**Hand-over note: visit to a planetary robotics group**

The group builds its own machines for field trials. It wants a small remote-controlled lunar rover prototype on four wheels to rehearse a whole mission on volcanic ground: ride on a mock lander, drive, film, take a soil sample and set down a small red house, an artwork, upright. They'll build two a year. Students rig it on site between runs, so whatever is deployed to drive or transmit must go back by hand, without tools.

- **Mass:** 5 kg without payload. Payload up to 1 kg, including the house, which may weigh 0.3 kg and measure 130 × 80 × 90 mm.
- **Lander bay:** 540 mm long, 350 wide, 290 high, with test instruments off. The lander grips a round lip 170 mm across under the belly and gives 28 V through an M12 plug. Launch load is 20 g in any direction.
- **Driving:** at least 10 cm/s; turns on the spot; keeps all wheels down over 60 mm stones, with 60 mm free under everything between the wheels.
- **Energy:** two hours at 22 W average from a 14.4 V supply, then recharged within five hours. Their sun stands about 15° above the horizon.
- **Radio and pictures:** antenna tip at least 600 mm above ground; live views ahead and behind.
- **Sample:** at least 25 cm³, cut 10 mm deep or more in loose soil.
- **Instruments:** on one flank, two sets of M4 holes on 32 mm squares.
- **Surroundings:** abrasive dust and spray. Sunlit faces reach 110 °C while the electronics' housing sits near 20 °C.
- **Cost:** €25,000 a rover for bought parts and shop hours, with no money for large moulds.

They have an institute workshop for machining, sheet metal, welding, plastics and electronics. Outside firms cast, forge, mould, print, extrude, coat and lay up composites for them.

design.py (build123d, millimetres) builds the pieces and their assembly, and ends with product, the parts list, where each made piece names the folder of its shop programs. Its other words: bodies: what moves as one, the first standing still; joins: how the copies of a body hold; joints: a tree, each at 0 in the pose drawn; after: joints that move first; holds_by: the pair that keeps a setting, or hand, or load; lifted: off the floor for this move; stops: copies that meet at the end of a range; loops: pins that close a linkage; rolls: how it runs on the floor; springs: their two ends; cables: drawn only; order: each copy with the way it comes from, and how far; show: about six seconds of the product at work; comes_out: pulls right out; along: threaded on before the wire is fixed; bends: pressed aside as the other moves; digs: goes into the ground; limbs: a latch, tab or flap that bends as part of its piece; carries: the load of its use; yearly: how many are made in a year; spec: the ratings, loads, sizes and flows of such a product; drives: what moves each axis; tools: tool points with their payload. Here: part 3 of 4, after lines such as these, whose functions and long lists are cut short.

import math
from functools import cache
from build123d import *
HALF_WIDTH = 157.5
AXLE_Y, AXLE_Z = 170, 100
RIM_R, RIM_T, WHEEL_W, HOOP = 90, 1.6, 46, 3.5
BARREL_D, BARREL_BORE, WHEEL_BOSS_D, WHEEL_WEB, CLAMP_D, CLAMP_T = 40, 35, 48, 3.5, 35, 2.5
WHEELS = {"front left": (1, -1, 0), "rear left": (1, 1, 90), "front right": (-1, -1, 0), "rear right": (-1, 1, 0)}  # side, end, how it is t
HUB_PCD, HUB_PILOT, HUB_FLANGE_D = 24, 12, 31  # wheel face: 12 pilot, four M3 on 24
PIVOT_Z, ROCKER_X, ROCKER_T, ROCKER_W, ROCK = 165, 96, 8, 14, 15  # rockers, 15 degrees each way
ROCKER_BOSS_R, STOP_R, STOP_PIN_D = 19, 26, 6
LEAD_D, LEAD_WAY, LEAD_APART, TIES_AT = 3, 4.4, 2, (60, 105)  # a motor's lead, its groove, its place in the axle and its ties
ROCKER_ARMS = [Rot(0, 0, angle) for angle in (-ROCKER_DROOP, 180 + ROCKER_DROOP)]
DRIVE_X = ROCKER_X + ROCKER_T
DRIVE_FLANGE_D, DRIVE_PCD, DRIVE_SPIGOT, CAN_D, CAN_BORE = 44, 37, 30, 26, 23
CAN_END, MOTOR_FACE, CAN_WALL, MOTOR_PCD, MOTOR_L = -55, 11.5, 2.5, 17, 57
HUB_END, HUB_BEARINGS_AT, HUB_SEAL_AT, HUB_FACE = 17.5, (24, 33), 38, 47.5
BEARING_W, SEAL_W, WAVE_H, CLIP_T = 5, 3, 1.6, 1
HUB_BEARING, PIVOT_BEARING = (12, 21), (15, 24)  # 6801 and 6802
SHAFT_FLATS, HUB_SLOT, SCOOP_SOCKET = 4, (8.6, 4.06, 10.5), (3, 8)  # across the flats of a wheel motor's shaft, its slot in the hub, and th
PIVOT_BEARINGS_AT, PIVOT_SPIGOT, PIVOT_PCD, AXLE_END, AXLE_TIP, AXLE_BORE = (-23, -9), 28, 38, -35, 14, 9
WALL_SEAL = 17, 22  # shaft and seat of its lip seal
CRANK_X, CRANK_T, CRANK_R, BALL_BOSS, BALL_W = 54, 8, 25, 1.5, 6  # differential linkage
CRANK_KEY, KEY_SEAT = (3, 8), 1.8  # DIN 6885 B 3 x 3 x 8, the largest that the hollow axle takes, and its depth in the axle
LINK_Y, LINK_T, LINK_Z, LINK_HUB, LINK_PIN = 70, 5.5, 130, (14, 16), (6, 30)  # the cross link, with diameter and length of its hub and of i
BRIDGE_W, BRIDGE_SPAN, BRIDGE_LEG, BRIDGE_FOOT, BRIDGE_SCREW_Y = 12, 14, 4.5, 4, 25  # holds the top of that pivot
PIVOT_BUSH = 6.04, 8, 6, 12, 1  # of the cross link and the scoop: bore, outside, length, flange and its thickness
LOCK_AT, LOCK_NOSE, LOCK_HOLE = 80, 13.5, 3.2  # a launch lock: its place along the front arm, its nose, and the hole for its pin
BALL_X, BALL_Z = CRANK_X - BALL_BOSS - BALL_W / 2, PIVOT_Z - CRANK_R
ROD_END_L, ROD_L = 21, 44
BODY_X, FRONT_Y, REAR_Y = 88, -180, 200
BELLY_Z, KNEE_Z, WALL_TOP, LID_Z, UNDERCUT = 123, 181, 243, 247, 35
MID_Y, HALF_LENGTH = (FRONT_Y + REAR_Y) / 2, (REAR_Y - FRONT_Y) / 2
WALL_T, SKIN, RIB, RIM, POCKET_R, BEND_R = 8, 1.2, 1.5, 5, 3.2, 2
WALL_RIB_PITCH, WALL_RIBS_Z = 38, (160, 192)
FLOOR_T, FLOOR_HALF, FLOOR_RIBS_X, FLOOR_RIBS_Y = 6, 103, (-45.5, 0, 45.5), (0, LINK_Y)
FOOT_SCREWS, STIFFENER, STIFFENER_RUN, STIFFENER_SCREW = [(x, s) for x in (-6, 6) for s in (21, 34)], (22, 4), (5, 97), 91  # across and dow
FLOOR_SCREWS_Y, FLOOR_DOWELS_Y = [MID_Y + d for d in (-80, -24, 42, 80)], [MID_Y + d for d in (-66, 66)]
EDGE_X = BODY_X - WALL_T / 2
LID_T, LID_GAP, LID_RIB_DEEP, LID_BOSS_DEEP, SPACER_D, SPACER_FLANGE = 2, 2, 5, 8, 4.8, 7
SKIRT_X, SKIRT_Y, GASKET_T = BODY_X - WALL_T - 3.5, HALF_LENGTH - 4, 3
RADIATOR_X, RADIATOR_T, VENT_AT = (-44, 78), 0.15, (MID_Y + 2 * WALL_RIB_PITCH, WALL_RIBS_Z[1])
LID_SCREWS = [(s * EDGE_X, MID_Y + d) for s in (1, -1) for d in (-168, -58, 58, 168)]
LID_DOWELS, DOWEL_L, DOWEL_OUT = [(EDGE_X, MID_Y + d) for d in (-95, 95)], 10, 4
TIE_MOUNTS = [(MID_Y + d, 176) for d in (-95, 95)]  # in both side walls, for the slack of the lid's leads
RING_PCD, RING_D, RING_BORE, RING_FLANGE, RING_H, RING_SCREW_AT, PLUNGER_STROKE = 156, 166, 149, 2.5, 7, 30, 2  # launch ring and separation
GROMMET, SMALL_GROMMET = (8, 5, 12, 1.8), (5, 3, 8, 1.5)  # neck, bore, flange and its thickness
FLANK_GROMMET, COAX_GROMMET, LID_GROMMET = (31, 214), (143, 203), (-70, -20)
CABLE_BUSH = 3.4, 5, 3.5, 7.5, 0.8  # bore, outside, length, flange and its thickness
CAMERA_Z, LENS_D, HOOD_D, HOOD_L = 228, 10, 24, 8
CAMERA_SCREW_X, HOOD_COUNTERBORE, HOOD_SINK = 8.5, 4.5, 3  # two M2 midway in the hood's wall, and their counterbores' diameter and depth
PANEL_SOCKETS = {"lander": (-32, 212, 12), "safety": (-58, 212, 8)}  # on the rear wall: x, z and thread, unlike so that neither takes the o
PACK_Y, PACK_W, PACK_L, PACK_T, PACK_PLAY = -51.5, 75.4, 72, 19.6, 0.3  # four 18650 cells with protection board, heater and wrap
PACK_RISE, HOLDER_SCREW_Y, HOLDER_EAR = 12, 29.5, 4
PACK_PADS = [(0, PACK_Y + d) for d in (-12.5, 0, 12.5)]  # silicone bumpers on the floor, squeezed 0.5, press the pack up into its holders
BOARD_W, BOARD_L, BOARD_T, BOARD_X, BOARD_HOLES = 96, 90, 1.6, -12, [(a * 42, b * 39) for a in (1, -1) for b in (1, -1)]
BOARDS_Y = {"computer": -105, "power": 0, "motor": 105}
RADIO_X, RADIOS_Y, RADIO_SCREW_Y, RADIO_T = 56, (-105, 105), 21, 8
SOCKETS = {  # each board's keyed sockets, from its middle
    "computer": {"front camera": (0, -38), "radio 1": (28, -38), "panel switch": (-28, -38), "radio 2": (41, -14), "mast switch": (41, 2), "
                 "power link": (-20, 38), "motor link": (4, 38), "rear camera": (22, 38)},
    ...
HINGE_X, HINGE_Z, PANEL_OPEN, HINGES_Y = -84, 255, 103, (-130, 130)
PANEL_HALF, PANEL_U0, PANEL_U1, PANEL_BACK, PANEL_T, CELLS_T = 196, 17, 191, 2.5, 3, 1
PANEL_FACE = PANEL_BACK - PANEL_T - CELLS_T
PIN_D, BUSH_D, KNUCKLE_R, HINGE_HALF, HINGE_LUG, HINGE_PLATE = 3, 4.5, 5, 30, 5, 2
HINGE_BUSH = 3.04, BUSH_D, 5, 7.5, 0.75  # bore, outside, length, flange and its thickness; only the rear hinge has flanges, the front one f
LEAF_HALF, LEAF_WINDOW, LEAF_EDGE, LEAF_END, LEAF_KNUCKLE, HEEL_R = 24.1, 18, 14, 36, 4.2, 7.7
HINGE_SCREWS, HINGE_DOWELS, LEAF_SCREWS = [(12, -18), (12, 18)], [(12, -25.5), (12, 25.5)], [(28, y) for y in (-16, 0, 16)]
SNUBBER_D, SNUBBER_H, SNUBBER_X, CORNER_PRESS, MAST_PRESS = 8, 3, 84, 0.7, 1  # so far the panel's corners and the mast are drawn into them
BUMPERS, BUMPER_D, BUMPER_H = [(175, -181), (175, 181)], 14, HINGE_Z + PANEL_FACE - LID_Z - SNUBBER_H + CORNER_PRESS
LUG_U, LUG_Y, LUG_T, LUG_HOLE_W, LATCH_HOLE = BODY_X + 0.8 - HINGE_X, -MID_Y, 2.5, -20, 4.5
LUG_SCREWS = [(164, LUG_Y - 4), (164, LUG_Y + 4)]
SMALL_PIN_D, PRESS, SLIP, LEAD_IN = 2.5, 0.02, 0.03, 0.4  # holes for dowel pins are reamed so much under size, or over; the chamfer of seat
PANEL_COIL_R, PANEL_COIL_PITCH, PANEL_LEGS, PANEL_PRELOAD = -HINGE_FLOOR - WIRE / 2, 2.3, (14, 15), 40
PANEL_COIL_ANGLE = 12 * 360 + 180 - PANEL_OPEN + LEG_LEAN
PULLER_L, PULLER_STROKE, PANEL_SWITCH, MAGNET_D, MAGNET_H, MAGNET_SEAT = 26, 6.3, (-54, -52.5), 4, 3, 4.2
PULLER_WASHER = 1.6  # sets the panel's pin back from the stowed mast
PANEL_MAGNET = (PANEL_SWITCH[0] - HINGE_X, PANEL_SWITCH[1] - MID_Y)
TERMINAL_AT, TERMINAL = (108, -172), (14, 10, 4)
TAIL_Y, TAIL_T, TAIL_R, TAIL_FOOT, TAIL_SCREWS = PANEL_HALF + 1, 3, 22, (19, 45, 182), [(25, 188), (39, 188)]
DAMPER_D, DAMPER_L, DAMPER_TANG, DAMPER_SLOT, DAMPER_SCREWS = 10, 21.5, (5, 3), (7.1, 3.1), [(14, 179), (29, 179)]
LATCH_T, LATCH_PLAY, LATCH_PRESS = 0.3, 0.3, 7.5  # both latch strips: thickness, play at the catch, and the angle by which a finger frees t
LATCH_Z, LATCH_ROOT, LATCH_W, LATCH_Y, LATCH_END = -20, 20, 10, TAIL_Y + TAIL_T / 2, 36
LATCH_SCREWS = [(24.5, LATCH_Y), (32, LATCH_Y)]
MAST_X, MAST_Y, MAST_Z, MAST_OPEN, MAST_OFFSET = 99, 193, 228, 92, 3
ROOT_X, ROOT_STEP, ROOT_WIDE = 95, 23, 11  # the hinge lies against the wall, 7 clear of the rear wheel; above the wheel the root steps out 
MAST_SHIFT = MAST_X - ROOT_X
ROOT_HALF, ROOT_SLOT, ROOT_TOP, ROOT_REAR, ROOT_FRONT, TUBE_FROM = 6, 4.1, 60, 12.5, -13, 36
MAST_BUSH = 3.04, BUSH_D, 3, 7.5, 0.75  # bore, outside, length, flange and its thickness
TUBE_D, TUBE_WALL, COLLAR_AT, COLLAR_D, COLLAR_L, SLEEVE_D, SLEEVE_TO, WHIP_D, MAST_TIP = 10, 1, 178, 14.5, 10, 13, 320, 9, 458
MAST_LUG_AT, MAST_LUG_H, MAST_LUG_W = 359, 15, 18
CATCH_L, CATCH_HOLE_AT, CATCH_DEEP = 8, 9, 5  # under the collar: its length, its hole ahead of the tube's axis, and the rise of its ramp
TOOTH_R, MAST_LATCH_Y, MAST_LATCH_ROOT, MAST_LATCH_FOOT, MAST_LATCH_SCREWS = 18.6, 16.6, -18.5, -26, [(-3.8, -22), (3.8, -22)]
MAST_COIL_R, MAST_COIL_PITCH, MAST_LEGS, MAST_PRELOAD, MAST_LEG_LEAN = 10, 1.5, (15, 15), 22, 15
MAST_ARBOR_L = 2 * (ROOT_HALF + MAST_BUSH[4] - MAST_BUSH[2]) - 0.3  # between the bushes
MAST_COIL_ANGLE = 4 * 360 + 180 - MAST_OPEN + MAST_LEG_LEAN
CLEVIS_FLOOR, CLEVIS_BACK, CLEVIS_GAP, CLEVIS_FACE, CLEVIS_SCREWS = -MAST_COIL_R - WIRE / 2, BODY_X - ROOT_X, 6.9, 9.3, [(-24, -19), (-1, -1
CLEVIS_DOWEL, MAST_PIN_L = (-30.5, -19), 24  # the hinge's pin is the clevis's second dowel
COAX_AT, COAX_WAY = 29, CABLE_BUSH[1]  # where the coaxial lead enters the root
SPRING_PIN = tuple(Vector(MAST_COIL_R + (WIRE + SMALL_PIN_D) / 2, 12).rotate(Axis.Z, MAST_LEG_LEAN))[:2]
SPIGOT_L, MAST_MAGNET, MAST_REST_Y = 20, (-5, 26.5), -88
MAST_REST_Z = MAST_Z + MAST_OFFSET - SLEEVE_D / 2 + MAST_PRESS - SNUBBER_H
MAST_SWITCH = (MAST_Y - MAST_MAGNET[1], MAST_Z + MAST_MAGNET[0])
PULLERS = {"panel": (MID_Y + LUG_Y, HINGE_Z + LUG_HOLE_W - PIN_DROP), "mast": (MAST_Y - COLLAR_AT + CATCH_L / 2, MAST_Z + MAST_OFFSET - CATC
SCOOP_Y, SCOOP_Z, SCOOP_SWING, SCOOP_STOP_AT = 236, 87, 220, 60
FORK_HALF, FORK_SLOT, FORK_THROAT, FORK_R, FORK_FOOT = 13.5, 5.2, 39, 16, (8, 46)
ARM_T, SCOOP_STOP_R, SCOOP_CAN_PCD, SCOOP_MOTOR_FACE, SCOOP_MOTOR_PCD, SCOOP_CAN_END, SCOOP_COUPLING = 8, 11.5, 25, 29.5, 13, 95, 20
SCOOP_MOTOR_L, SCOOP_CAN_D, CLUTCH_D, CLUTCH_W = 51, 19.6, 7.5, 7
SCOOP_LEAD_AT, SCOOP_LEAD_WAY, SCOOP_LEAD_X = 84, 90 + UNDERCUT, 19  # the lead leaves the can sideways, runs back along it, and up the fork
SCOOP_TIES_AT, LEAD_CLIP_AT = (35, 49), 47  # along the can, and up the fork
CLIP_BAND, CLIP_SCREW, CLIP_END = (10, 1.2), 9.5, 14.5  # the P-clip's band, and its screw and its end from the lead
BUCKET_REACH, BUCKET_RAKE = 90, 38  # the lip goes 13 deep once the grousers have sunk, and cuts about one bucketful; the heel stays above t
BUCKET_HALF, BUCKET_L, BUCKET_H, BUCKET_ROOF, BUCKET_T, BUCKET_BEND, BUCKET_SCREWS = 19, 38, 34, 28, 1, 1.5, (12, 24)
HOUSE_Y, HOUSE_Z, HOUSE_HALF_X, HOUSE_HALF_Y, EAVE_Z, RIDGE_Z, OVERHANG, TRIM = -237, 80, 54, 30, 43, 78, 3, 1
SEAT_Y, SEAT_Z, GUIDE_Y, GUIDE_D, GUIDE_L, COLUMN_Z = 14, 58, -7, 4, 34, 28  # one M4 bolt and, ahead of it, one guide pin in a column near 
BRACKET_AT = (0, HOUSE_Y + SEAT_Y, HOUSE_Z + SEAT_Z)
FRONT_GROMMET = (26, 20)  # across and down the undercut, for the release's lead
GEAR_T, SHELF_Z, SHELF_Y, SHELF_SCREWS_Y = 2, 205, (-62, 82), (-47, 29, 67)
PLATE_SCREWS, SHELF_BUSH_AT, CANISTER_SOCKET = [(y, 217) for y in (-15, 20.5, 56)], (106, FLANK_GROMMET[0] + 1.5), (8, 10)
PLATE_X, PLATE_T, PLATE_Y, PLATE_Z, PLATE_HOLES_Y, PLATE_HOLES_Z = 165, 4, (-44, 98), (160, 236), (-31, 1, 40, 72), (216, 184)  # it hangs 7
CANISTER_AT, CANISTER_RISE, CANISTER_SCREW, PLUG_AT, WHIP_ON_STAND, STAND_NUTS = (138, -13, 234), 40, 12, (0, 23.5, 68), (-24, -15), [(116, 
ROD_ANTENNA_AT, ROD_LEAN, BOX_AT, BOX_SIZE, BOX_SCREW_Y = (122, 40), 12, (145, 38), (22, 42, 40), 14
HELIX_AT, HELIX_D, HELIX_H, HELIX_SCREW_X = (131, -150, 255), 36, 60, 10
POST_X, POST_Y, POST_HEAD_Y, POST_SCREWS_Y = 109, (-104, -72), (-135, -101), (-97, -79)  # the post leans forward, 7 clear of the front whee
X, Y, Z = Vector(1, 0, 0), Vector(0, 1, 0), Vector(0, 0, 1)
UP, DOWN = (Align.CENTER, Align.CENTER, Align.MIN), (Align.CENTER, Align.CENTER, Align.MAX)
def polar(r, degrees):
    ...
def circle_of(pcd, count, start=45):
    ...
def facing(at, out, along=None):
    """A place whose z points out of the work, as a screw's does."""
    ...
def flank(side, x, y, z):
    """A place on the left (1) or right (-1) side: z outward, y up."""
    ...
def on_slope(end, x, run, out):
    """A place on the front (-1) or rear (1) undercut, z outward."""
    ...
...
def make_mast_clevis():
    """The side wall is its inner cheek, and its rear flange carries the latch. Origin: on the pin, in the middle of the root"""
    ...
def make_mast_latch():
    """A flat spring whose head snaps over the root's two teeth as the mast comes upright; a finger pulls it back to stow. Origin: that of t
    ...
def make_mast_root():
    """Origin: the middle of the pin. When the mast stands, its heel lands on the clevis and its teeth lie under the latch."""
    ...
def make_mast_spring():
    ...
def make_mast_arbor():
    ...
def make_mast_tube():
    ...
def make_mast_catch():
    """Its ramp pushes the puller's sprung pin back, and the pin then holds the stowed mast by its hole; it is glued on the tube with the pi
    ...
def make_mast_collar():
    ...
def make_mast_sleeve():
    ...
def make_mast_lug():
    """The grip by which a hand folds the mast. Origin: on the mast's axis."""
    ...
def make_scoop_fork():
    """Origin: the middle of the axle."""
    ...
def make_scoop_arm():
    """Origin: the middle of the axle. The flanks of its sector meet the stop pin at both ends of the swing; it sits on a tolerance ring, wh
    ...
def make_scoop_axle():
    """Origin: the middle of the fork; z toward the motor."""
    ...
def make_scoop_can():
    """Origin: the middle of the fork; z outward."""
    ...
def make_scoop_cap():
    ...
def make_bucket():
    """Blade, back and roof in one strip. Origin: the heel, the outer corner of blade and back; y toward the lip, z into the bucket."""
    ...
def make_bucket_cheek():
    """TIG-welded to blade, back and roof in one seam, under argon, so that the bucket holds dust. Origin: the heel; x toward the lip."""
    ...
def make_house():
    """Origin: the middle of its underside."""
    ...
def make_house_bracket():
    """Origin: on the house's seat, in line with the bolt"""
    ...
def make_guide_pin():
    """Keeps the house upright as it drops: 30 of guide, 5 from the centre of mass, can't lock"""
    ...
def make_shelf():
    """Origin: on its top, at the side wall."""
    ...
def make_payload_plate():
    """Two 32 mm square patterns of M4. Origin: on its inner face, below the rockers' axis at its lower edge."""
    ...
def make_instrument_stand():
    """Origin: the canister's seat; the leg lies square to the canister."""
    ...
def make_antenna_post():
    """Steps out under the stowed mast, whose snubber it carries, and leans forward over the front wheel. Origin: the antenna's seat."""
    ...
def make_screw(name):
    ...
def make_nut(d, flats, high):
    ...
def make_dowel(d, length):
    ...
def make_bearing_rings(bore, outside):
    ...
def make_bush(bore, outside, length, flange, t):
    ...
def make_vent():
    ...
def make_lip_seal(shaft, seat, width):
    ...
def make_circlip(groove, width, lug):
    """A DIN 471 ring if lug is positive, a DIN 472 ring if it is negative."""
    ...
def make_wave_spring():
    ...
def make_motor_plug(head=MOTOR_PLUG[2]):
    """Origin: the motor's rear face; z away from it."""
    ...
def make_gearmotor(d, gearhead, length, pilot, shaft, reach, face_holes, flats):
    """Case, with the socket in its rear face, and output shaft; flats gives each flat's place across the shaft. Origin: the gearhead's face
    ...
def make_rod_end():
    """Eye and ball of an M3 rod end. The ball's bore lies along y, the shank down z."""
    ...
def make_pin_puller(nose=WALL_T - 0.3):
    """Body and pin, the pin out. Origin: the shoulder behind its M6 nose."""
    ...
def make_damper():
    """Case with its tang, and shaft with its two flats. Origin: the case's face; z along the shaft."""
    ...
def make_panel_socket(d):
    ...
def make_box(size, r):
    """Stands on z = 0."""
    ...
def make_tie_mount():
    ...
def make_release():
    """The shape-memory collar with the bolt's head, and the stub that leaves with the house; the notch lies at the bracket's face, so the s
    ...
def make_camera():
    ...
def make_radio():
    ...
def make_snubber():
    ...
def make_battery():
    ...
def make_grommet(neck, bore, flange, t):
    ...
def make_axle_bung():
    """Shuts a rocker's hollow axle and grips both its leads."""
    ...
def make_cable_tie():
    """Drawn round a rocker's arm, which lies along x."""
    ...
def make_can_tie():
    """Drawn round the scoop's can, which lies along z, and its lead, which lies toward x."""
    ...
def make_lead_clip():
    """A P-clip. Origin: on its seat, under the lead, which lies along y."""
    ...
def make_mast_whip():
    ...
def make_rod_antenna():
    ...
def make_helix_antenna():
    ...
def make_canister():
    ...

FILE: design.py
def make_interface_box():
    with BuildPart() as box:
        Box(*BOX_SIZE, align=UP)
        fillet(box.edges().filter_by(Axis.Z), 3)
        holes([facing((0, s * BOX_SCREW_Y, 0), -Z) for s in (1, -1)], 3, 6)
    return box.part


# ================================================================ places
HOLDER_SCREWS = [(s * FLOOR_RIBS_X[2], PACK_Y + e * HOLDER_SCREW_Y) for e in (1, -1) for s in (1, -1)]
BOARD_SCREWS = [(BOARD_X + x, middle + y) for middle in BOARDS_Y.values() for x, y in BOARD_HOLES]
RADIO_SCREWS = [(RADIO_X, y + s * RADIO_SCREW_Y) for y in RADIOS_Y for s in (1, -1)]
LID_HINGE_SCREWS = [(HINGE_X + x, MID_Y + middle + y) for middle in HINGES_Y for x, y in HINGE_SCREWS]
LID_HINGE_DOWELS = [(HINGE_X + x, MID_Y + middle + y) for middle in HINGES_Y for x, y in HINGE_DOWELS]
LID_DAMPER_SCREWS = [(HINGE_X + x, MID_Y + y) for x, y in DAMPER_SCREWS]
RING_SCREWS = [(s * x, e * y) for x, y in [polar(RING_PCD / 2, RING_SCREW_AT)] for s in (1, -1) for e in (1, -1)]
BRIDGE_SCREWS = [(0, LINK_Y + e * BRIDGE_SCREW_Y) for e in (-1, 1)]
KEY_TOP = PIVOT_BEARING[0] / 2 - KEY_SEAT + CRANK_KEY[0]
KEYWAY_TOP = KEY_TOP + 0.2
LOCK = on_arm(-1, LOCK_AT).X, PIVOT_Z + on_arm(-1, LOCK_AT).Y
BOX_SCREWS = [(BOX_AT[0], BOX_AT[1] + s * BOX_SCREW_Y) for s in (1, -1)]
PANEL_COIL = (PANEL_COIL_R, PANEL_COIL_PITCH, PANEL_COIL_ANGLE, PANEL_LEGS)
MAST_COIL = (MAST_COIL_R, MAST_COIL_PITCH, MAST_COIL_ANGLE, MAST_LEGS)
LOCKS = "left lock", "right lock"
SIDES, ENDS, FLIP = (1, -1), (-1, 1), Rot(180, 0, 0)
PIVOTS = [flank(s, BODY_X, 0, PIVOT_Z) for s in SIDES]
DRIVES = [flank(s, DRIVE_X, e * AXLE_Y, AXLE_Z) for s, e, angle in WHEELS.values()]
CRANKS = [flank(s, CRANK_X, 0, PIVOT_Z) for s in SIDES]
ROD_ENDS = [place for s in SIDES for place in (facing((s * BALL_X, 0, BALL_Z), -Y, Z), facing((s * BALL_X, LINK_Y, BALL_Z), Y, X))]
CAMERAS = [facing((0, MID_Y + e * HALF_LENGTH, CAMERA_Z), e * Y, X) for e in ENDS]
REAR_SOCKETS = [facing((x, REAR_Y + SKIN, z), Y, X) for x, z, d in PANEL_SOCKETS.values()]
LOCK_SEATS = [flank(s, BODY_X - WALL_T, *LOCK) for s in SIDES]
STIFFENERS = [on_slope(e, 0, 0, 0) * Rot(0, 0, 90 + 90 * e) * FLIP for e in ENDS]
PULLER_SEATS = [flank(1, BODY_X - WALL_T - back, *at) for at, back in zip(PULLERS.values(), (PULLER_WASHER, 0))]
HINGE_LINE = Pos(HINGE_X, MID_Y, HINGE_Z)
PANEL = HINGE_LINE * Rot(0, -PANEL_OPEN, 0)
DAMPER = facing((0, TAIL_Y - 0.2, 0), Y, X)
HINGES = [Pos(HINGE_X, MID_Y + y, HINGE_Z) for y in HINGES_Y]
PANEL_SPRINGS = [hinge * facing((0, 0, 0), Y, -Z) for hinge in HINGES]
SNUBBERS = [Pos(SNUBBER_X, MID_Y + y, LID_Z) for y in (LUG_Y, BUMPERS[0][1], BUMPERS[1][1])] + [Pos(MAST_X, MAST_REST_Y, MAST_REST_Z)]
CLEVIS = Pos(ROOT_X, MAST_Y, MAST_Z)
MAST = CLEVIS * Rot(90 - MAST_OPEN, 0, 0)
MAST_SPRING = CLEVIS * facing((0, 0, 0), X, -Z)
SCOOP = Pos(0, SCOOP_Y, SCOOP_Z)
SCOOP_AXIS = flank(1, 0, SCOOP_Y, SCOOP_Z)
CAPS = [drive * Pos(0, 0, CAN_END) for drive in DRIVES] + [SCOOP_AXIS * Pos(0, 0, SCOOP_CAN_END) * FLIP]
SCOOP_LEAD = SCOOP_AXIS * Rot(0, 0, SCOOP_LEAD_WAY)  # x runs up the fork, z along the can
LEAD_BUSH = SCOOP_LEAD * facing((SCOOP_CAN_D / 2, 0, SCOOP_LEAD_AT), X)
LEAD_CLIP = SCOOP_LEAD * Pos(LEAD_CLIP_AT, 0, FORK_HALF) * Rot(0, 0, -90)

REAR_GROMMET = SCOOP_LEAD_X, Vector(REAR_Y - SCOOP_Y, KNEE_Z - SCOOP_Z).dot(Vector(polar(1, UNDERCUT)))  # across and down the undercut
SMALL_GROMMETS = [*[place * Pos(0, 0, -SKIN) * FLIP for place in CAPS[:-1]], on_slope(1, *REAR_GROMMET, SKIN), on_slope(-1, *FRONT_GROMMET, SKIN), Pos(*LID_GROMMET, LID_Z), flank(1, BODY_X, *COAX_GROMMET)]
MOTOR_PLUGS = [drive * Pos(0, 0, MOTOR_FACE - MOTOR_L) * FLIP for drive in DRIVES]
SCOOP_PLUG_AT = SCOOP_MOTOR_FACE + SCOOP_MOTOR_L
DOWELS = {  # by the piece that they are pressed into; each place is a dowel's inner end
    "Left wall-1": [*[flank(1, BODY_X - WALL_T - DOWEL_OUT, y, BELLY_Z + FLOOR_T / 2) for y in FLOOR_DOWELS_Y], CLEVIS * flank(1, CLEVIS_BACK + 3 - DOWEL_L, *CLEVIS_DOWEL),
                    *[Pos(*p, LID_Z - DOWEL_L) for p in LID_DOWELS]],
    "Right wall-1": [flank(-1, BODY_X - WALL_T - DOWEL_OUT, y, BELLY_Z + FLOOR_T / 2) for y in FLOOR_DOWELS_Y],
    "Lid-1": [Pos(*p, LID_Z + HINGE_PLATE - DOWEL_L) for p in LID_HINGE_DOWELS],
}
BUCKET = SCOOP * Pos(0, -BUCKET_REACH) * Rot(270 - BUCKET_RAKE, 0, 0) * Pos(0, -BUCKET_L)
CANISTER = Pos(CANISTER_AT) * Rot(90 - CANISTER_RISE, 0, 0)

SCREWS = {  # the standard of each kind of screw, and where its copies stand; all go in with thread-locking compound, one that suits plastics where it meets them
    "Floor screw": ("ISO7380 M3x14", [flank(s, BODY_X, y, BELLY_Z + FLOOR_T / 2) for s in SIDES for y in FLOOR_SCREWS_Y]),
    "End wall screw": ("ISO7380 M3x6", [p for e in ENDS for p in end_screws(EDGE_X, SKIN, [e]) + end_screws(-EDGE_X, SKIN, [e]) + belly_screws(e)]),
    "Lid screw": ("ISO7380 M3x10", [Pos(x, y, LID_Z) for x, y in LID_SCREWS]),
    "Ring screw": ("ISO4762 M3x8", [Pos(*p, BELLY_Z - RING_FLANGE) * FLIP for p in RING_SCREWS]),
    "Holder screw": ("ISO7380 M3x10", [Pos(*p, BELLY_Z + FLOOR_T + HOLDER_EAR) for p in HOLDER_SCREWS]),
    "Board screw": ("ISO7380 M3x6", [Pos(*p, LID_Z - LID_BOSS_DEEP - BOARD_T) * FLIP for p in BOARD_SCREWS]),
    "Radio screw": ("ISO7380 M3x12", [Pos(*p, LID_Z - LID_BOSS_DEEP - RADIO_T) * FLIP for p in RADIO_SCREWS]),
    "Camera screw": ("ISO4762 M2x10", [camera * Pos(s * CAMERA_SCREW_X, 0, SKIN + HOOD_L - HOOD_SINK) for camera in CAMERAS for s in SIDES]),
    "Pivot screw": ("ISO4762 M3x10", [pivot * Pos(*p, -WALL_T - 3) * FLIP for pivot in PIVOTS for p in circle_of(PIVOT_PCD, 4)]),
    "Rocker screw": ("ISO7380 M3x12", [pivot * Pos(*p, DRIVE_X - BODY_X) for pivot in PIVOTS for p in circle_of(HUB_PCD, 4)]),
    "Crank set screw": ("ISO4026 M3x4", [crank * facing((KEY_TOP + 4, 0, CRANK_T / 2), X) for crank in CRANKS]),
    "Crank ball screw": ("ISO4762 M3x14", [crank * Pos(0, -CRANK_R, -BALL_BOSS - BALL_W) * FLIP for crank in CRANKS]),
    "Link ball screw": ("ISO4762 M3x12", [Pos(s * BALL_X, LINK_Y, BALL_Z + BALL_W / 2) for s in SIDES]),
    "Bridge screw": ("ISO4762 M4x10", [Pos(*p, BELLY_Z + FLOOR_T + BRIDGE_FOOT) for p in BRIDGE_SCREWS]),
    "Drive screw": ("ISO4762 M3x16", [drive * Pos(*p, -ROCKER_T - 2.5) * FLIP for drive in DRIVES for p in circle_of(DRIVE_PCD, 4)]),
    "Motor screw": ("ISO4762 M2x6", [drive * Pos(*p, MOTOR_FACE + CAN_WALL) for drive in DRIVES for p in circle_of(MOTOR_PCD, 3, 30)]),
    "Wheel screw": ("ISO10642 M3x10", [hub * Pos(*p, HUB_FACE + WHEEL_WEB + CLAMP_T) for hub in DRIVES for p in circle_of(HUB_PCD, 4)]),
    "Hinge screw": ("ISO7380 M3x6", [Pos(*p, LID_Z + HINGE_PLATE) for p in LID_HINGE_SCREWS]),
    "Leaf screw": ("ISO10642 M3x6", [PANEL * Pos(u, y + v, KNUCKLE_R) for y in HINGES_Y for u, v in LEAF_SCREWS]),
    "Tail screw": ("ISO10642 M3x6", [PANEL * Pos(*p, KNUCKLE_R) for p in TAIL_SCREWS]),
    "Damper screw": ("ISO7380 M3x6", [Pos(*p, LID_Z + HINGE_PLATE) for p in LID_DAMPER_SCREWS]),
    "Latch screw": ("ISO7380 M3x5", [HINGE_LINE * Pos(*p, LATCH_Z - LATCH_T) * FLIP for p in LATCH_SCREWS] + [CLEVIS * facing((x, MAST_LATCH_Y + LATCH_T, z), Y) for x, z in MAST_LATCH_SCREWS]),
    "Lug screw": ("ISO7380 M3x8", [PANEL * Pos(*p, PANEL_BACK) for p in LUG_SCREWS]),
    "Bumper screw": ("ISO7380 M3x8", [PANEL * Pos(*p, PANEL_BACK) for p in BUMPERS]),
    "Clevis screw": ("ISO4762 M3x10", [CLEVIS * flank(1, CLEVIS_BACK + 3, *p) for p in CLEVIS_SCREWS]),
    "Foot screw": ("ISO4762 M3x10", [place * Pos(*p, STIFFENER[1]) for place in STIFFENERS for p in FOOT_SCREWS]),
    "Stiffener screw": ("ISO7380 M3x5", [on_slope(e, 0, STIFFENER_SCREW, SKIN) for e in ENDS]),
    "Scoop can screw": ("ISO4762 M2.5x8", [SCOOP_AXIS * Pos(*p, FORK_HALF + 2.5) for p in circle_of(SCOOP_CAN_PCD, 3, 0)]),
    "Scoop motor screw": ("ISO4762 M2x6", [SCOOP_AXIS * Pos(*p, SCOOP_MOTOR_FACE - CAN_WALL) * FLIP for p in circle_of(SCOOP_MOTOR_PCD, 2, 90)]),
    "Scoop set screw": ("ISO4026 M3x4", [SCOOP_AXIS * facing((5, 0, SCOOP_COUPLING), X)]),
    "Clip screw": ("ISO7380 M4x10", [LEAD_CLIP * Pos(CLIP_SCREW, 0, 2 * CLIP_BAND[1] + 0.2)]),
    "Bucket screw": ("ISO7380 M3x8", [BUCKET * facing((0, BUCKET_T, z), Y) for z in BUCKET_SCREWS]),
    "Flank screw": ("ISO7380 M3x8", [flank(1, BODY_X + GEAR_T, y, WALL_RIBS_Z[1]) for y in (*SHELF_SCREWS_Y, *POST_SCREWS_Y)]),
    "Plate screw": ("ISO10642 M3x8", [flank(1, PLATE_X + PLATE_T, *p) for p in PLATE_SCREWS]),
    "Payload screw": ("ISO7380 M4x5", [flank(1, PLATE_X + PLATE_T, PLATE_HOLES_Y[-1], PLATE_HOLES_Z[0])]),
    "Shelf screw": ("ISO7380 M3x6", [Pos(*p, SHELF_Z - GEAR_T) * FLIP for p in STAND_NUTS + BOX_SCREWS]),
    "Canister screw": ("ISO7380 M3x6", [CANISTER * Pos(s * CANISTER_SCREW, 0, -GEAR_T) * FLIP for s in SIDES]),
    "Helix screw": ("ISO7380 M3x6", [Pos(HELIX_AT) * Pos(s * HELIX_SCREW_X, 0, -GEAR_T) * FLIP for s in SIDES]),
}


def screws(name):
    standard, places = SCREWS[name]
    return [place * make_screw(standard) for place in places]


def each(places, piece, z=0):
    return [place * Pos(0, 0, z) * piece for place in places]


if __name__ == "__main__":
    hub_inner, hub_outer = make_bearing_rings(*HUB_BEARING)
    pivot_inner, pivot_outer = make_bearing_rings(*PIVOT_BEARING)
    wheel_motor, wheel_shaft = make_gearmotor(22, 43, MOTOR_L, 10, 6, 14.5, circle_of(MOTOR_PCD, 3, 30), (SHAFT_FLATS / 2, -SHAFT_FLATS / 2))
    scoop_motor, scoop_shaft = make_gearmotor(16, 28, SCOOP_MOTOR_L, 7, 3, 12.5, circle_of(SCOOP_MOTOR_PCD, 2, 90), (1,))
    damper, damper_shaft = make_damper()
    rod_eye, rod_ball = make_rod_end()
    puller, puller_pin = make_pin_puller()
    lock, lock_pin = make_pin_puller(LOCK_NOSE)
    release_collar, release_stub = make_release()
    board = make_board()
    plunger = -FLOOR_T - RING_H - PLUNGER_STROKE
    on_mast = lambda z: MAST * Pos(MAST_SHIFT, MAST_OFFSET, z)
    assembly = Compound(children=[
        Pos(0, 0, BELLY_Z) * make_floor(),  # Floor-1
        Pos(BODY_X, 0, PIVOT_Z) * make_left_wall(),  # Left wall-1
        Pos(-BODY_X, 0, PIVOT_Z) * make_right_wall(),  # Right wall-1
        end_wall_place(-1) * make_front_wall(),  # Front wall-1
        end_wall_place(1) * make_rear_wall(),  # Rear wall-1
        *each(STIFFENERS, make_wall_stiffener()),  # Wall stiffener
        Pos(0, 0, LID_Z) * make_lid(),  # Lid-1
        *each([Pos(*p, WALL_TOP) for p in LID_SCREWS], make_lid_spacer()),  # Lid spacer
        Pos(0, 0, LID_Z) * make_lid_gasket(),  # Lid gasket-1
        Pos(sum(RADIATOR_X) / 2, MID_Y, LID_Z) * make_box((RADIATOR_X[1] - RADIATOR_X[0], 2 * SKIRT_Y, RADIATOR_T), 2),  # Radiator film-1
        facing((48, REAR_Y + SKIN, 212), Y, X) * make_box((40, 40, 0.2), 2),  # Warning label-1
        flank(-1, BODY_X, *VENT_AT) * make_vent(),  # Vent-1
        *each([place for places in DOWELS.values() for place in places], make_dowel(PIN_D, DOWEL_L)),  # Dowel
        *each([flank(s, BODY_X - SKIN, *p) * FLIP for s in SIDES for p in TIE_MOUNTS], make_tie_mount()),  # Tie mount
        Pos(0, 0, BELLY_Z) * FLIP * make_launch_ring(),  # Launch ring-1
        Pos(0, FRONT_Y - SKIN, CAMERA_Z) * make_front_blanket(),  # Front blanket-1
        Pos(BRACKET_AT) * make_bracket_blanket(),  # Bracket blanket-1
        *each(CAMERAS, make_camera()),  # Camera
        *each(CAMERAS, make_camera_hood(), SKIN),  # Camera hood
        flank(1, BODY_X, *FLANK_GROMMET) * make_grommet(*GROMMET),  # Grommet-1
        *each(SMALL_GROMMETS, make_grommet(*SMALL_GROMMET)),  # Small grommet
        REAR_SOCKETS[0] * make_panel_socket(12),  # Lander socket-1
        REAR_SOCKETS[0] * Pos(0, 0, -SKIN - 6) * make_nut(12, 18, 6),  # Lander nut-1
        REAR_SOCKETS[1] * make_panel_socket(8),  # Panel socket-1
        REAR_SOCKETS[1] * Pos(0, 0, -SKIN - 4) * make_nut(8, 13, 4),  # Socket nut-1
        REAR_SOCKETS[1] * turned([(0, 2), (6, 2, 0.4), (6, 7), (12, 7), (12, 16, 1), (0, 16)]),  # Safety plug-1
        Pos(0, 0, BELLY_Z + FLOOR_T) * turned([(0, plunger), (3, plunger, 0.8), (3, -8), (6, -8, 0.4), (6, 0), (12, 0), (12, 16, 0.5), (0, 16)]),  # Separation switch-1
        *each([Pos(*PANEL_SWITCH, HINGE_Z + PANEL_FACE - 1), flank(1, BODY_X, *MAST_SWITCH)], make_dowel(5, 20), -20),  # Hinge switch
        *each([Pos(*PANEL_SWITCH, LID_Z - LID_RIB_DEEP) * FLIP, flank(1, BODY_X - WALL_T, *MAST_SWITCH) * FLIP], make_nut(5, 8, 2.7)),  # Switch nut
        *each([PANEL * Pos(*PANEL_MAGNET, PANEL_BACK), MAST * flank(-1, ROOT_HALF, *MAST_MAGNET)], turned([(0, 0), (MAGNET_D, 0, 0.2), (MAGNET_D, MAGNET_H, 0.2), (0, MAGNET_H)]), -MAGNET_H),  # Switch magnet
        Pos(0, PACK_Y, BELLY_Z + FLOOR_T + PACK_RISE + PACK_PLAY) * make_battery(),  # Battery-1
        *each([Pos(*p, BELLY_Z + FLOOR_T) for p in PACK_PADS], make_snubber()),  # Battery pad
        *each([Pos(0, PACK_Y + e * HOLDER_SCREW_Y, BELLY_Z + FLOOR_T) * Rot(0, 0, 90 - 90 * e) for e in (1, -1)], make_battery_holder()),  # Battery holder
        Pos(BOARD_X, BOARDS_Y["computer"], LID_Z - LID_BOSS_DEEP) * FLIP * board,  # Computer board-1
        Pos(BOARD_X, BOARDS_Y["power"], LID_Z - LID_BOSS_DEEP) * FLIP * board,  # Power board-1
        Pos(BOARD_X, BOARDS_Y["motor"], LID_Z - LID_BOSS_DEEP) * FLIP * board,  # Motor board-1
        *each([Pos(RADIO_X, y, LID_Z - LID_BOSS_DEEP) * FLIP for y in RADIOS_Y], make_radio()),  # Radio
        *each(PULLER_SEATS, puller),  # Pin puller
        *each(PULLER_SEATS, puller_pin),  # Puller pin
        PULLER_SEATS[0] * ring(6.4, 12, PULLER_WASHER),  # Puller washer-1
        *each(SNUBBERS, make_snubber()),  # Snubber
        *each(LOCK_SEATS, lock),  # Rocker lock
        *each(LOCK_SEATS, lock_pin, -PULLER_STROKE),  # Lock pin
        *each(PIVOTS, make_pivot_housing()),  # Pivot housing
        *each(PIVOTS, make_pivot_spacer(), PIVOT_BEARINGS_AT[0] + BEARING_W),  # Pivot spacer
        *[pivot * Pos(0, 0, z) * pivot_outer for pivot in PIVOTS for z in PIVOT_BEARINGS_AT],  # Pivot bearing outer
        *[pivot * Pos(0, 0, z) * pivot_inner for pivot in PIVOTS for z in PIVOT_BEARINGS_AT],  # Pivot bearing inner
        *each(PIVOTS, make_lip_seal(*WALL_SEAL, 2.6), -3.6),  # Pivot seal
        *each(PIVOTS, make_circlip(14.3, 2, 3.6), PIVOT_BEARINGS_AT[0] - CLIP_T),  # Axle circlip
        *each([pivot * Pos(0, -STOP_R) for pivot in PIVOTS], make_dowel(STOP_PIN_D, 24), -WALL_T),  # Rocker stop pin
        *each(PIVOTS, make_rocker_axle()),  # Rocker axle
        *each([pivot * FLIP for pivot in PIVOTS], make_bush(7.4, AXLE_BORE, 6, 12, 0.8), -AXLE_END),  # Axle cable bush
        *each(PIVOTS, make_axle_bung(), AXLE_TIP),  # Axle bung
        *each([pivot * arm * Pos(r, 0) for pivot in PIVOTS for arm in ROCKER_ARMS for r in TIES_AT], make_cable_tie(), ROCKER_X - BODY_X + ROCKER_T / 2),  # Cable tie
        *each(PIVOTS, make_rocker(), ROCKER_X - BODY_X),  # Rocker
        *each(CRANKS, make_crank()),  # Crank
        *each([pivot * Pos(KEY_TOP - CRANK_KEY[0] / 2, 0) for pivot in PIVOTS], make_box((CRANK_KEY[0], *CRANK_KEY), 0.2), AXLE_END),  # Crank key
        Pos(0, LINK_Y, LINK_Z) * make_cross_link(),  # Cross link-1
        *each([Pos(0, LINK_Y, LINK_Z) * FLIP, Pos(0, LINK_Y, LINK_Z + LINK_HUB[1])], make_bush(*PIVOT_BUSH)),  # Link bush
        Pos(0, LINK_Y, BELLY_Z) * make_dowel(*LINK_PIN),  # Link pivot-1
        Pos(0, LINK_Y, BELLY_Z + FLOOR_T) * make_link_bridge(),  # Link bridge-1
        *each(ROD_ENDS, rod_eye),  # Rod end
        *each(ROD_ENDS, rod_ball),  # Rod end ball
        *each(ROD_ENDS, make_nut(3, 5.5, 2.4), -ROD_END_L - 2.4),  # Rod nut
        *each(ROD_ENDS[::2], turned([(0, -ROD_L), (3, -ROD_L, 0.36), (3, 0), (0, 0)]), (ROD_L - LINK_Y) / 2),  # Link rod
        *each(DRIVES, make_drive_housing()),  # Drive housing
        *each(DRIVES, make_motor_can()),  # Motor can
        *each(CAPS[:-1], make_motor_cap()),  # Motor cap
        *each(DRIVES, wheel_motor, MOTOR_FACE),  # Wheel gearmotor
        *each(DRIVES, wheel_shaft, MOTOR_FACE),  # Wheel gearmotor shaft
        *each(MOTOR_PLUGS, make_motor_plug()),  # Motor plug
        *[drive * Pos(0, 0, z) * hub_outer for drive in DRIVES for z in HUB_BEARINGS_AT],  # Hub bearing outer
        *[drive * Pos(0, 0, z) * hub_inner for drive in DRIVES for z in HUB_BEARINGS_AT],  # Hub bearing inner
        *each(DRIVES, make_hub_spacer(), HUB_BEARINGS_AT[0] + BEARING_W),  # Hub spacer
        *each(DRIVES, make_lip_seal(14, 19, 2.6), HUB_SEAL_AT + SEAL_W - 2.6),  # Hub seal
        *each(DRIVES, make_wave_spring(), HUB_BEARINGS_AT[0] - WAVE_H),  # Wave spring
        *each(DRIVES, make_circlip(22, 2, -4), HUB_BEARINGS_AT[0] - WAVE_H - CLIP_T),  # Bore circlip
        *each(DRIVES, make_circlip(11.5, 1.6, 3.3), HUB_BEARINGS_AT[0] - CLIP_T),  # Hub circlip
        *each(DRIVES, make_hub()),  # Hub
        *each([drive * Rot(0, 0, angle) for drive, (s, e, angle) in zip(DRIVES, WHEELS.values())], make_wheel(), HALF_WIDTH - WHEEL_W - DRIVE_X),  # Wheel
        *each(DRIVES, make_wheel_clamp(), HUB_FACE + WHEEL_WEB),  # Wheel clamp
        *each(HINGES, make_hinge_base()),  # Hinge base
        *each([PANEL * Pos(0, y) for y in HINGES_Y], make_hinge_leaf()),  # Hinge leaf
        *each([HINGES[0] * facing((0, s * LEAF_HALF, 0), -s * Y) for s in ENDS], ring(*HINGE_BUSH[:3])),  # Hinge sleeve
        *each([HINGES[1] * facing((0, s * LEAF_HALF, 0), s * Y) for s in ENDS], make_bush(*HINGE_BUSH)),  # Hinge bush
        *each(PANEL_SPRINGS, make_dowel(PIN_D, 2 * HINGE_HALF), -HINGE_HALF),  # Hinge pin
        *each([hinge * facing((0, 0, 0), -s * Y) for hinge in HINGES for s in ENDS], make_panel_arbor(), 0.3 - LEAF_WINDOW),  # Panel arbor
        *each(PANEL_SPRINGS, make_panel_spring()),  # Panel spring
        PANEL * make_panel_frame(),  # Panel frame-1
        PANEL * make_solar_laminate(),  # Solar laminate-1
        *each([PANEL * Pos(*p, PANEL_FACE) * FLIP for p in BUMPERS], make_panel_bumper()),  # Panel bumper
        PANEL * Pos(LUG_U, LUG_Y, PANEL_FACE) * make_latch_lug(),  # Latch lug-1
        PANEL * Pos(*TERMINAL_AT, PANEL_FACE) * FLIP * make_box(TERMINAL, 1.5),  # Solar terminal-1
        PANEL * make_panel_tail(),  # Panel tail-1
        HINGE_LINE * make_damper_bracket(),  # Damper bracket-1
        HINGE_LINE * DAMPER * damper,  # Panel damper-1
        PANEL * DAMPER * damper_shaft,  # Panel damper shaft-1
        HINGE_LINE * make_panel_latch(),  # Panel latch-1
        CLEVIS * make_mast_clevis(),  # Mast clevis-1
        CLEVIS * make_mast_latch(),  # Mast latch-1
        MAST * make_mast_root(),  # Mast root-1
        *each([MAST * flank(s, ROOT_HALF, 0, 0) for s in SIDES], make_bush(*MAST_BUSH)),  # Mast bush
        MAST * facing((MAST_SHIFT, ROOT_FRONT, COAX_AT), -Y) * make_bush(*CABLE_BUSH),  # Mast cable bush-1
        MAST_SPRING * Pos(0, 0, CLEVIS_FACE - MAST_PIN_L) * make_dowel(PIN_D, MAST_PIN_L),  # Mast pin-1
        MAST * flank(1, -ROOT_HALF, *SPRING_PIN) * make_dowel(SMALL_PIN_D, 2 * ROOT_HALF),  # Spring pin-1
        MAST_SPRING * Pos(0, 0, -MAST_ARBOR_L / 2) * make_mast_arbor(),  # Mast arbor-1
        MAST_SPRING * make_mast_spring(),  # Mast spring-1
        on_mast(TUBE_FROM) * make_mast_tube(),  # Mast tube-1
        on_mast(COLLAR_AT - CATCH_L) * make_mast_catch(),  # Mast catch-1
        on_mast(COLLAR_AT) * make_mast_collar(),  # Mast collar-1
        on_mast(COLLAR_AT + COLLAR_L) * make_mast_sleeve(),  # Mast sleeve-1
        on_mast(SLEEVE_TO) * make_mast_whip(),  # Mast whip-1
        on_mast(MAST_LUG_AT) * make_mast_lug(),  # Mast lug-1
        SCOOP * make_scoop_fork(),  # Scoop fork-1

        *each([SCOOP * facing((s * FORK_SLOT, 0, 0), -s * X) for s in SIDES], make_bush(*PIVOT_BUSH)),  # Scoop bush
        SCOOP_AXIS * Pos(0, 0, FORK_HALF - 3.3) * make_lip_seal(5.97, 11, 2.2),  # Scoop seal-1
        SCOOP_AXIS * Pos(*polar(SCOOP_STOP_R, SCOOP_STOP_AT), -13) * make_dowel(PIN_D, 26),  # Scoop stop pin-1
        SCOOP_AXIS * make_scoop_axle(),  # Scoop axle-1
        SCOOP * make_scoop_arm(),  # Scoop arm-1
        SCOOP_AXIS * Pos(0, 0, -CLUTCH_W / 2) * ring(5.92, CLUTCH_D + 0.05, CLUTCH_W),  # Tolerance ring-1
        BUCKET * make_bucket(),  # Bucket-1
        *each([BUCKET * flank(1, x, 0, 0) for x in (BUCKET_HALF, -BUCKET_HALF - BUCKET_T)], make_bucket_cheek()),  # Bucket cheek
        SCOOP_AXIS * make_scoop_can(),  # Scoop can-1
        CAPS[-1] * make_scoop_cap(),  # Scoop cap-1
        SCOOP_AXIS * facing((SCOOP_CAN_D / 2, 0, SCOOP_COUPLING), X) * turned([(0, -2.6), (2, -2.6, 0.5), (2.6, -1.5), (2, -1.5), (2, 0), (4, 0), (4, 0.8, 0.4), (0, 0.8)]),  # Key plug-1
        SCOOP_AXIS * Pos(0, 0, SCOOP_MOTOR_FACE) * FLIP * scoop_motor,  # Scoop gearmotor-1
        SCOOP_AXIS * Pos(0, 0, SCOOP_MOTOR_FACE) * Rot(0, 0, 90) * FLIP * scoop_shaft,  # Scoop gearmotor shaft-1
        SCOOP_AXIS * Pos(0, 0, SCOOP_PLUG_AT) * make_motor_plug(2 * (SCOOP_LEAD_AT - SCOOP_PLUG_AT)),  # Angle plug-1
        LEAD_BUSH * make_bush(*CABLE_BUSH),  # Scoop cable bush-1
        *each([SCOOP_LEAD * Pos(0, 0, at) for at in SCOOP_TIES_AT], make_can_tie()),  # Can tie
        LEAD_CLIP * make_lead_clip(),  # Lead clip-1
        Pos(BRACKET_AT) * make_house_bracket(),  # House bracket-1
        Pos(BRACKET_AT) * Pos(0, GUIDE_Y) * make_guide_pin(),  # Guide pin-1
        Pos(BRACKET_AT) * release_collar,  # Release collar-1
        Pos(BRACKET_AT) * release_stub,  # Release bolt-1
        Pos(0, HOUSE_Y, HOUSE_Z) * make_house(),  # House-1
        Pos(BODY_X, 0, SHELF_Z) * make_shelf(),  # Shelf-1
        Pos(*SHELF_BUSH_AT, SHELF_Z) * make_bush(4.2, 6, 4, 8.5, 0.8),  # Shelf cable bush-1
        flank(1, PLATE_X, 0, PLATE_Z[0]) * make_payload_plate(),  # Payload plate-1
        Pos(CANISTER_AT) * make_instrument_stand(),  # Instrument stand-1
        *each([Pos(*p, SHELF_Z + GEAR_T) for p in STAND_NUTS] + [facing((PLATE_X - GEAR_T, *p), -X) for p in PLATE_SCREWS], turned([(3, -0.9), (4.2, -0.9), (4.2, 0), (6.3, 0), (6.3, 1.5), (3, 1.5)])),  # Clinch nut
        CANISTER * make_canister(),  # Instrument canister-1
        CANISTER * Pos(PLUG_AT) * turned([(0, -7), (6, -7), (6, 0), (11, 0, 0.5), (11, 18), (5, 30), (0, 30)]),  # Instrument plug-1
        CANISTER * Pos(WHIP_ON_STAND) * turned([(0, -7), (6, -7, 0.4), (6, 0), (11, 0), (11, 22), (8, 28), (8, 201, 2), (0, 201)]),  # Whip antenna-1
        Pos(*ROD_ANTENNA_AT, SHELF_Z) * make_rod_antenna(),  # Rod antenna-1
        *each([CANISTER * Pos(WHIP_ON_STAND), Pos(*ROD_ANTENNA_AT, SHELF_Z)], make_nut(6, 10, 3), -GEAR_T - 3),  # Antenna nut
        Pos(*BOX_AT, SHELF_Z) * make_interface_box(),  # Interface box-1
        Pos(HELIX_AT) * make_antenna_post(),  # Antenna post-1
        Pos(HELIX_AT) * make_helix_antenna(),  # Helix antenna-1
        *screws("Floor screw"),  # Floor screw
        *screws("End wall screw"),  # End wall screw
        *screws("Lid screw"),  # Lid screw
        *screws("Ring screw"),  # Ring screw
        *screws("Holder screw"),  # Holder screw
        *screws("Board screw"),  # Board screw
        *screws("Radio screw"),  # Radio screw
        *screws("Camera screw"),  # Camera screw
        *screws("Pivot screw"),  # Pivot screw
        *screws("Rocker screw"),  # Rocker screw
        *screws("Crank set screw"),  # Crank set screw
        *screws("Crank ball screw"),  # Crank ball screw
        *screws("Link ball screw"),  # Link ball screw
        *screws("Bridge screw"),  # Bridge screw
        *screws("Drive screw"),  # Drive screw
        *screws("Motor screw"),  # Motor screw
        *screws("Wheel screw"),  # Wheel screw
        *screws("Hinge screw"),  # Hinge screw
        *screws("Leaf screw"),  # Leaf screw
        *screws("Tail screw"),  # Tail screw
        *screws("Damper screw"),  # Damper screw
        *screws("Latch screw"),  # Latch screw
        *screws("Lug screw"),  # Lug screw
        *screws("Bumper screw"),  # Bumper screw
        *screws("Clevis screw"),  # Clevis screw
        *screws("Foot screw"),  # Foot screw
        *screws("Stiffener screw"),  # Stiffener screw
        *screws("Scoop can screw"),  # Scoop can screw
        *screws("Scoop motor screw"),  # Scoop motor screw
        *screws("Scoop set screw"),  # Scoop set screw
        *screws("Clip screw"),  # Clip screw
        *screws("Bucket screw"),  # Bucket screw
        *screws("Flank screw"),  # Flank screw
        *screws("Plate screw"),  # Plate screw
        *screws("Payload screw"),  # Payload screw
        *screws("Shelf screw"),  # Shelf screw
        *screws("Canister screw"),  # Canister screw
        *screws("Helix screw"),  # Helix screw
    ])


# ================================================================ the product
def made(folder, material, finish, **more):
    return {"folder": folder, "material": material, "finish": finish, **more}


def bought(name, finish, material, grams, threads=(), **more):
    return {"bought": name, "finish": finish, "material": material, "grams": grams, "threads": list(threads), **more}


def thread(male, d, z0, z1, at=(0, 0), pitch=None):
    return {"male": male, "d": d, "pitch": pitch or {2: 0.4, 3: 0.5, 4: 0.7, 5: 0.8, 6: 1}[d], "from": [*at, z0], "to": [*at, z1]}


def c(name, *numbers):
    return [f"{name}-{n}" for n in numbers]


def share(name, k, count):
    """The k-th batch of a piece's copies."""
    return c(name, *range(k * count + 1, (k + 1) * count + 1))


def point(place, *at):
    return [round(v, 3) for v in (place * Pos(*at or (0, 0, 0))).position]


def way(place, z=1):
    return [round(z * v, 5) for v in Plane(place).z_dir]


def put(copies, origin=None, travel=30):
    return {"put": copies if isinstance(copies, list) else [copies], **({"from": list(origin), "travel": travel} if origin is not None else {})}


def drive_in(name, k=0, count=None):
    """The steps that drive a batch of screws, each along its own axis."""
    places = SCREWS[name][1]
    count, steps = count or len(places), {}
    for copy, place in zip(share(name, k, count), places[k * count:]):
        steps.setdefault(tuple(way(place)), []).append(copy)
    return [put(copies, axis, float(SCREWS[name][0].split("x")[-1]) + 4) for axis, copies in steps.items()]


def group(name, steps, origin, travel):
    return [{"group": name, "steps": steps}, put("@" + name, origin, travel)]


def capped(cap, n, out):
    return group(f"cap {n}", [put(cap), put(f"Small grommet-{n}", out)], out, 30)


def wall_steps(k):
    """A side wall with its pivot, crank and rod."""
    n, out, inward = k + 1, SIDES[k] * X, -SIDES[k] * X
    bearing = lambda m: [f"Pivot bearing outer-{m}", f"Pivot bearing inner-{m}"]
    end = lambda m: [f"Rod end-{m}", f"Rod end ball-{m}"]
    housing = [put(f"Pivot housing-{n}"), put(bearing(2 * n - 1), out), put(f"Pivot spacer-{n}", out), put(bearing(2 * n), out)]
    rod = [put(f"Link rod-{n}"), put(f"Rod nut-{2 * n - 1}", -Y), put(f"Rod nut-{2 * n}", Y), put(end(2 * n - 1), -Y), put(end(2 * n), Y)]
    steps = [put(("Left wall-1", "Right wall-1")[k]), put(f"Pivot seal-{n}", inward), put(f"Rocker stop pin-{n}", out), *group(f"pivot {n}", housing, inward, 30), *drive_in("Pivot screw", k, 4),
             put(f"Rocker axle-{n}", out, 60), put(f"Axle circlip-{n}", inward), put(f"Crank key-{n}", SIDES[k] * Y, 8), put(f"Crank-{n}", inward), put(f"Axle bung-{n}", out), put(f"Axle cable bush-{n}", inward),
             *drive_in("Crank set screw", k, 1), *group(f"rod {n}", rod, inward, 20),
             *drive_in("Crank ball screw", k, 1), put([f"Rocker lock-{n}", f"Lock pin-{n}"], inward)]
    if k == 0:
        steps += [put("Puller washer-1", inward)] + [put([f"Pin puller-{m}", f"Puller pin-{m}"], inward) for m in (1, 2)] + [put("Hinge switch-2", inward), put("Switch nut-2", inward), put("Grommet-1", out)]
        steps += [put("Small grommet-8", out), put(c("Dowel", 1, 2), inward), put("Dowel-3", out), put(c("Dowel", 4, 5), Z)]
    else:
        steps += [put("Vent-1", out), put(c("Dowel", 6, 7), inward)]
    steps.append(put(share("Tie mount", k, 2), inward))
    return group(f"wall {n}", steps, out, 60) + drive_in("Floor screw", k, 4)


def end_steps(k):
    """An end wall with its camera, and the house's bracket or the scoop."""
    out, normal = ENDS[k] * Y, way(on_slope(ENDS[k], 0, 0, 0))
    steps = [put(("Front wall-1", "Rear wall-1")[k]), put(f"Camera-{k + 1}", -out), put(f"Camera hood-{k + 1}", out), *drive_in("Camera screw", k, 2),
             put(f"Small grommet-{6 - k}", normal), put(f"Wall stiffener-{k + 1}", way(STIFFENERS[k]), 10), *drive_in("Stiffener screw", k, 1)]
    if k == 0:
        steps += [put("House bracket-1", normal), *drive_in("Foot screw", k, 4), put("Guide pin-1", -Z)]
    else:
        motor = [put("Scoop can-1"), put(["Scoop gearmotor-1", "Scoop gearmotor shaft-1"], X, 80), *drive_in("Scoop motor screw"), put("Angle plug-1", X)]
        bucket, mouth = [put("Bucket-1"), put("Bucket cheek-1", X), put("Bucket cheek-2", -X)], way(BUCKET * Rot(-90, 0, 0))
        arm = [put("Scoop arm-1"), put("Tolerance ring-1", X), *group("bucket", bucket, mouth, 30), put(c("Bucket screw", 1, 2), mouth, BUCKET_L + 10)]
        scoop = [put("Scoop fork-1"), *[{"put": [f"Scoop bush-{m}"], "path": [[-s * 5.1, 0, 0], [0, 0, -30]]} for m, s in zip((1, 2), SIDES)], put("Scoop seal-1", X), put("Scoop stop pin-1", X),
                 *group("scoop arm", arm, -Y, 40), put("Scoop axle-1", X, 40), put("Scoop set screw-1", Y), *group("scoop motor", motor, X, 30), *drive_in("Scoop can screw"),
                 put("Scoop cable bush-1", way(LEAD_BUSH)), put("Scoop cap-1", X), put("Key plug-1", Y),
                 {"put": c("Can tie", 1, 2), "in_place": "tied"}, put("Lead clip-1", X), *drive_in("Clip screw")]
        steps += [*group("scoop", scoop, normal, 30), *drive_in("Foot screw", k, 4), put(["Lander socket-1", "Panel socket-1"], out), put(["Lander nut-1", "Socket nut-1"], -out), put("Warning label-1", out)]
    return group(f"end {k + 1}", steps, out, 100) + drive_in("End wall screw", k, 11)


def rocker_steps(k):
    """A rocker with its two drives."""
    out, inward, steps = SIDES[k] * X, -SIDES[k] * X, [put(f"Rocker-{k + 1}")]
    bearing = lambda m: [f"Hub bearing outer-{m}", f"Hub bearing inner-{m}"]
    for n in (2 * k + 1, 2 * k + 2):
        housing = [put(f"Drive housing-{n}"), put(f"Hub seal-{n}", inward, 50), put(bearing(2 * n), inward, 50), put(f"Hub spacer-{n}", inward, 50), put(bearing(2 * n - 1), inward, 50),
                   put(f"Hub-{n}", out, 40), put(f"Hub circlip-{n}", inward, 40), put(f"Wave spring-{n}", inward, 40), put(f"Bore circlip-{n}", inward, 40)]
        motor = [put(f"Motor can-{n}"), put([f"Wheel gearmotor-{n}", f"Wheel gearmotor shaft-{n}"], inward, 95), *drive_in("Motor screw", n - 1, 3), put(f"Motor plug-{n}", inward),
                 *capped(f"Motor cap-{n}", n, inward)]
        steps += [*group(f"hub {n}", housing, out, 20), *group(f"motor {n}", motor, inward, 45), *drive_in("Drive screw", n - 1, 4)]
    steps.append({"put": share("Cable tie", k, 4), "in_place": "tied"})
    return group(f"rocker {k + 1}", steps, out, 80) + drive_in("Rocker screw", k, 4)


def hinge_steps(k):
    n, out, bush = k + 1, ENDS[k] * Y, ("Hinge sleeve", "Hinge bush")[k]
    leaf = [put(f"Hinge leaf-{n}"), put(f"{bush}-1", -Y), put(f"{bush}-2", Y)]
    spring = [put(f"Panel arbor-{2 * n - 1}"), put(f"Panel spring-{n}", Y, 40), put(f"Panel arbor-{2 * n}", Y)]
    steps = [put(f"Hinge base-{n}"), *group(f"spring {n}", spring, Z, 30), *group(f"leaf {n}", leaf, way(PANEL * Rot(0, 90, 0)), 30), put(f"Hinge pin-{n}", out, 65)]
    return group(f"hinge {n}", steps, Z, 30)


def assembly_order():
    up_mast, panel_face = way(MAST), way(PANEL, -1)
    lid = [put("Lid-1"), put(["Computer board-1", "Power board-1", "Motor board-1"], -Z), *drive_in("Board screw"), put(c("Radio", 1, 2), -Z), *drive_in("Radio screw"), put("Hinge switch-1", -Z),
           put("Switch nut-1", -Z), put("Small grommet-7", Z), put(share("Lid spacer", 0, 8), -Z), put("Lid gasket-1", -Z), put("Radiator film-1", Z), put(c("Dowel", 8, 9, 10, 11), Z),
           put(c("Snubber", 1, 2, 3), Z)]
    panel = [put("Panel frame-1"), put("Solar laminate-1", panel_face), put(["Latch lug-1", *c("Panel bumper", 1, 2)], panel_face), *drive_in("Lug screw"), *drive_in("Bumper screw"),
             put("Switch magnet-1", way(PANEL)), put("Solar terminal-1", panel_face)]
    damper = [put("Damper bracket-1"), put(["Panel damper-1", "Panel damper shaft-1"], Y), put("Panel tail-1", Y), put("Panel latch-1", -Z), *drive_in("Latch screw", 0, 2)]
    mast = [put("Mast root-1"), put("Mast bush-1", X), put("Mast bush-2", -X), put("Spring pin-1", X), put("Switch magnet-2", -X), put("Mast cable bush-1", way(MAST * Rot(90, 0, 0))),
            *group("mast spring", [put("Mast arbor-1"), put("Mast spring-1", X)], -Y, 40),
            *[put(f"Mast {name}-1", up_mast, 30) for name in ("tube", "catch", "collar", "sleeve", "whip")], put("Mast lug-1", up_mast, 110)]
    stand = [put("Instrument stand-1"), put(c("Clinch nut", 1, 2), Z, 8), put("Instrument canister-1", way(CANISTER)), *drive_in("Canister screw"), put("Instrument plug-1", way(CANISTER)),
             put("Whip antenna-1", way(CANISTER)), put("Antenna nut-1", way(CANISTER, -1), 8)]
    shelf = [put("Shelf-1"), put(c("Clinch nut", 3, 4, 5), -X, 8), put("Shelf cable bush-1", Z), *group("stand", stand, Z, 40), put("Interface box-1", Z), *drive_in("Shelf screw"), put("Rod antenna-1", Z),
             put("Antenna nut-2", -Z)]
    post = [put("Antenna post-1"), put("Helix antenna-1", Z), *drive_in("Helix screw"), put("Snubber-4", Z)]
    return [
        put("Floor-1"), put("Launch ring-1", -Z), *drive_in("Ring screw"), put("Separation switch-1", Z), put(c("Battery pad", 1, 2, 3), Z),
        *group("battery", [put("Battery-1"), put("Battery holder-1", Y), put("Battery holder-2", -Y)], Z, 30), *drive_in("Holder screw"),
        put("Link pivot-1", Z), *group("link", [put("Cross link-1"), put("Link bush-1", -Z), put("Link bush-2", Z)], Z, 30), put("Link bridge-1", Z), *drive_in("Bridge screw"),
        *wall_steps(0), *wall_steps(1), *drive_in("Link ball screw"), *end_steps(0), *end_steps(1), *rocker_steps(0), *rocker_steps(1),
        *group("lid", lid, Z, 40), *drive_in("Lid screw"), *hinge_steps(0), *hinge_steps(1), *drive_in("Hinge screw"), *group("panel", panel, panel_face, 30), *drive_in("Leaf screw"),
        *group("damper", damper, Y, 50), *drive_in("Damper screw"), *drive_in("Tail screw"),
        put("Mast clevis-1", X), *drive_in("Clevis screw"), *group("mast", mast, up_mast, 40), put("Mast pin-1", X), put("Mast latch-1", Y), *drive_in("Latch screw", 1, 2),
        *group("shelf", shelf, X, 40), *group("post", post, Z, 80), *drive_in("Flank screw"), put("Payload plate-1", X), *drive_in("Plate screw"), *drive_in("Payload screw"),
        put("House-1", -Z, 60), put(["Release collar-1", "Release bolt-1"], Z, 40), put("Bracket blanket-1", Z, 30), put("Front blanket-1", -Y, 30),
        put(c("Wheel", 1, 2), X, 60), put(c("Wheel", 3, 4), -X, 60), put(c("Wheel clamp", 1, 2), X), put(c("Wheel clamp", 3, 4), -X), *drive_in("Wheel screw"), put("Safety plug-1", Y),
    ]


def cable(d, finish, *legs):
    """A lead along straight legs, each (body, corner, corner, ...), with its corners rounded to 3.3 diameters."""
    corners = [(leg[0], Vector(*p)) for leg in legs for p in leg[1:]]
    ways = [(b[1] - a[1]).normalized() for a, b in zip(corners, corners[1:])]
    through = [(*corners[0], ways[0])]
    for (body, p), a, b in zip(corners[1:], ways, ways[1:]):
        back = 3.3 * d * math.tan(math.radians(a.get_angle(b)) / 2)
        through += [(body, p - a * back, a), (body, p + b * back, b)] if back > 0.3 else [(body, p, a)]
    through.append((*corners[-1], ways[-1]))
    return {"d": d, "finish": finish, "through": [[body, [round(v, 2) for v in p], [round(v, 3) for v in heading]] for body, p, heading in through]}


def socket(board, name, level):
    """The corners by which a lead rises from a level into a board's socket."""
    x, y = SOCKETS[board][name]
    return [(BOARD_X + x, BOARDS_Y[board] + y, z) for z in (level, LID_Z - LID_BOSS_DEEP - BOARD_T - 6)]


def inner_lead(d, start, board, name, level):
    return cable(d, PTFE_WIRE, ("chassis", *start, *socket(board, name, level)))
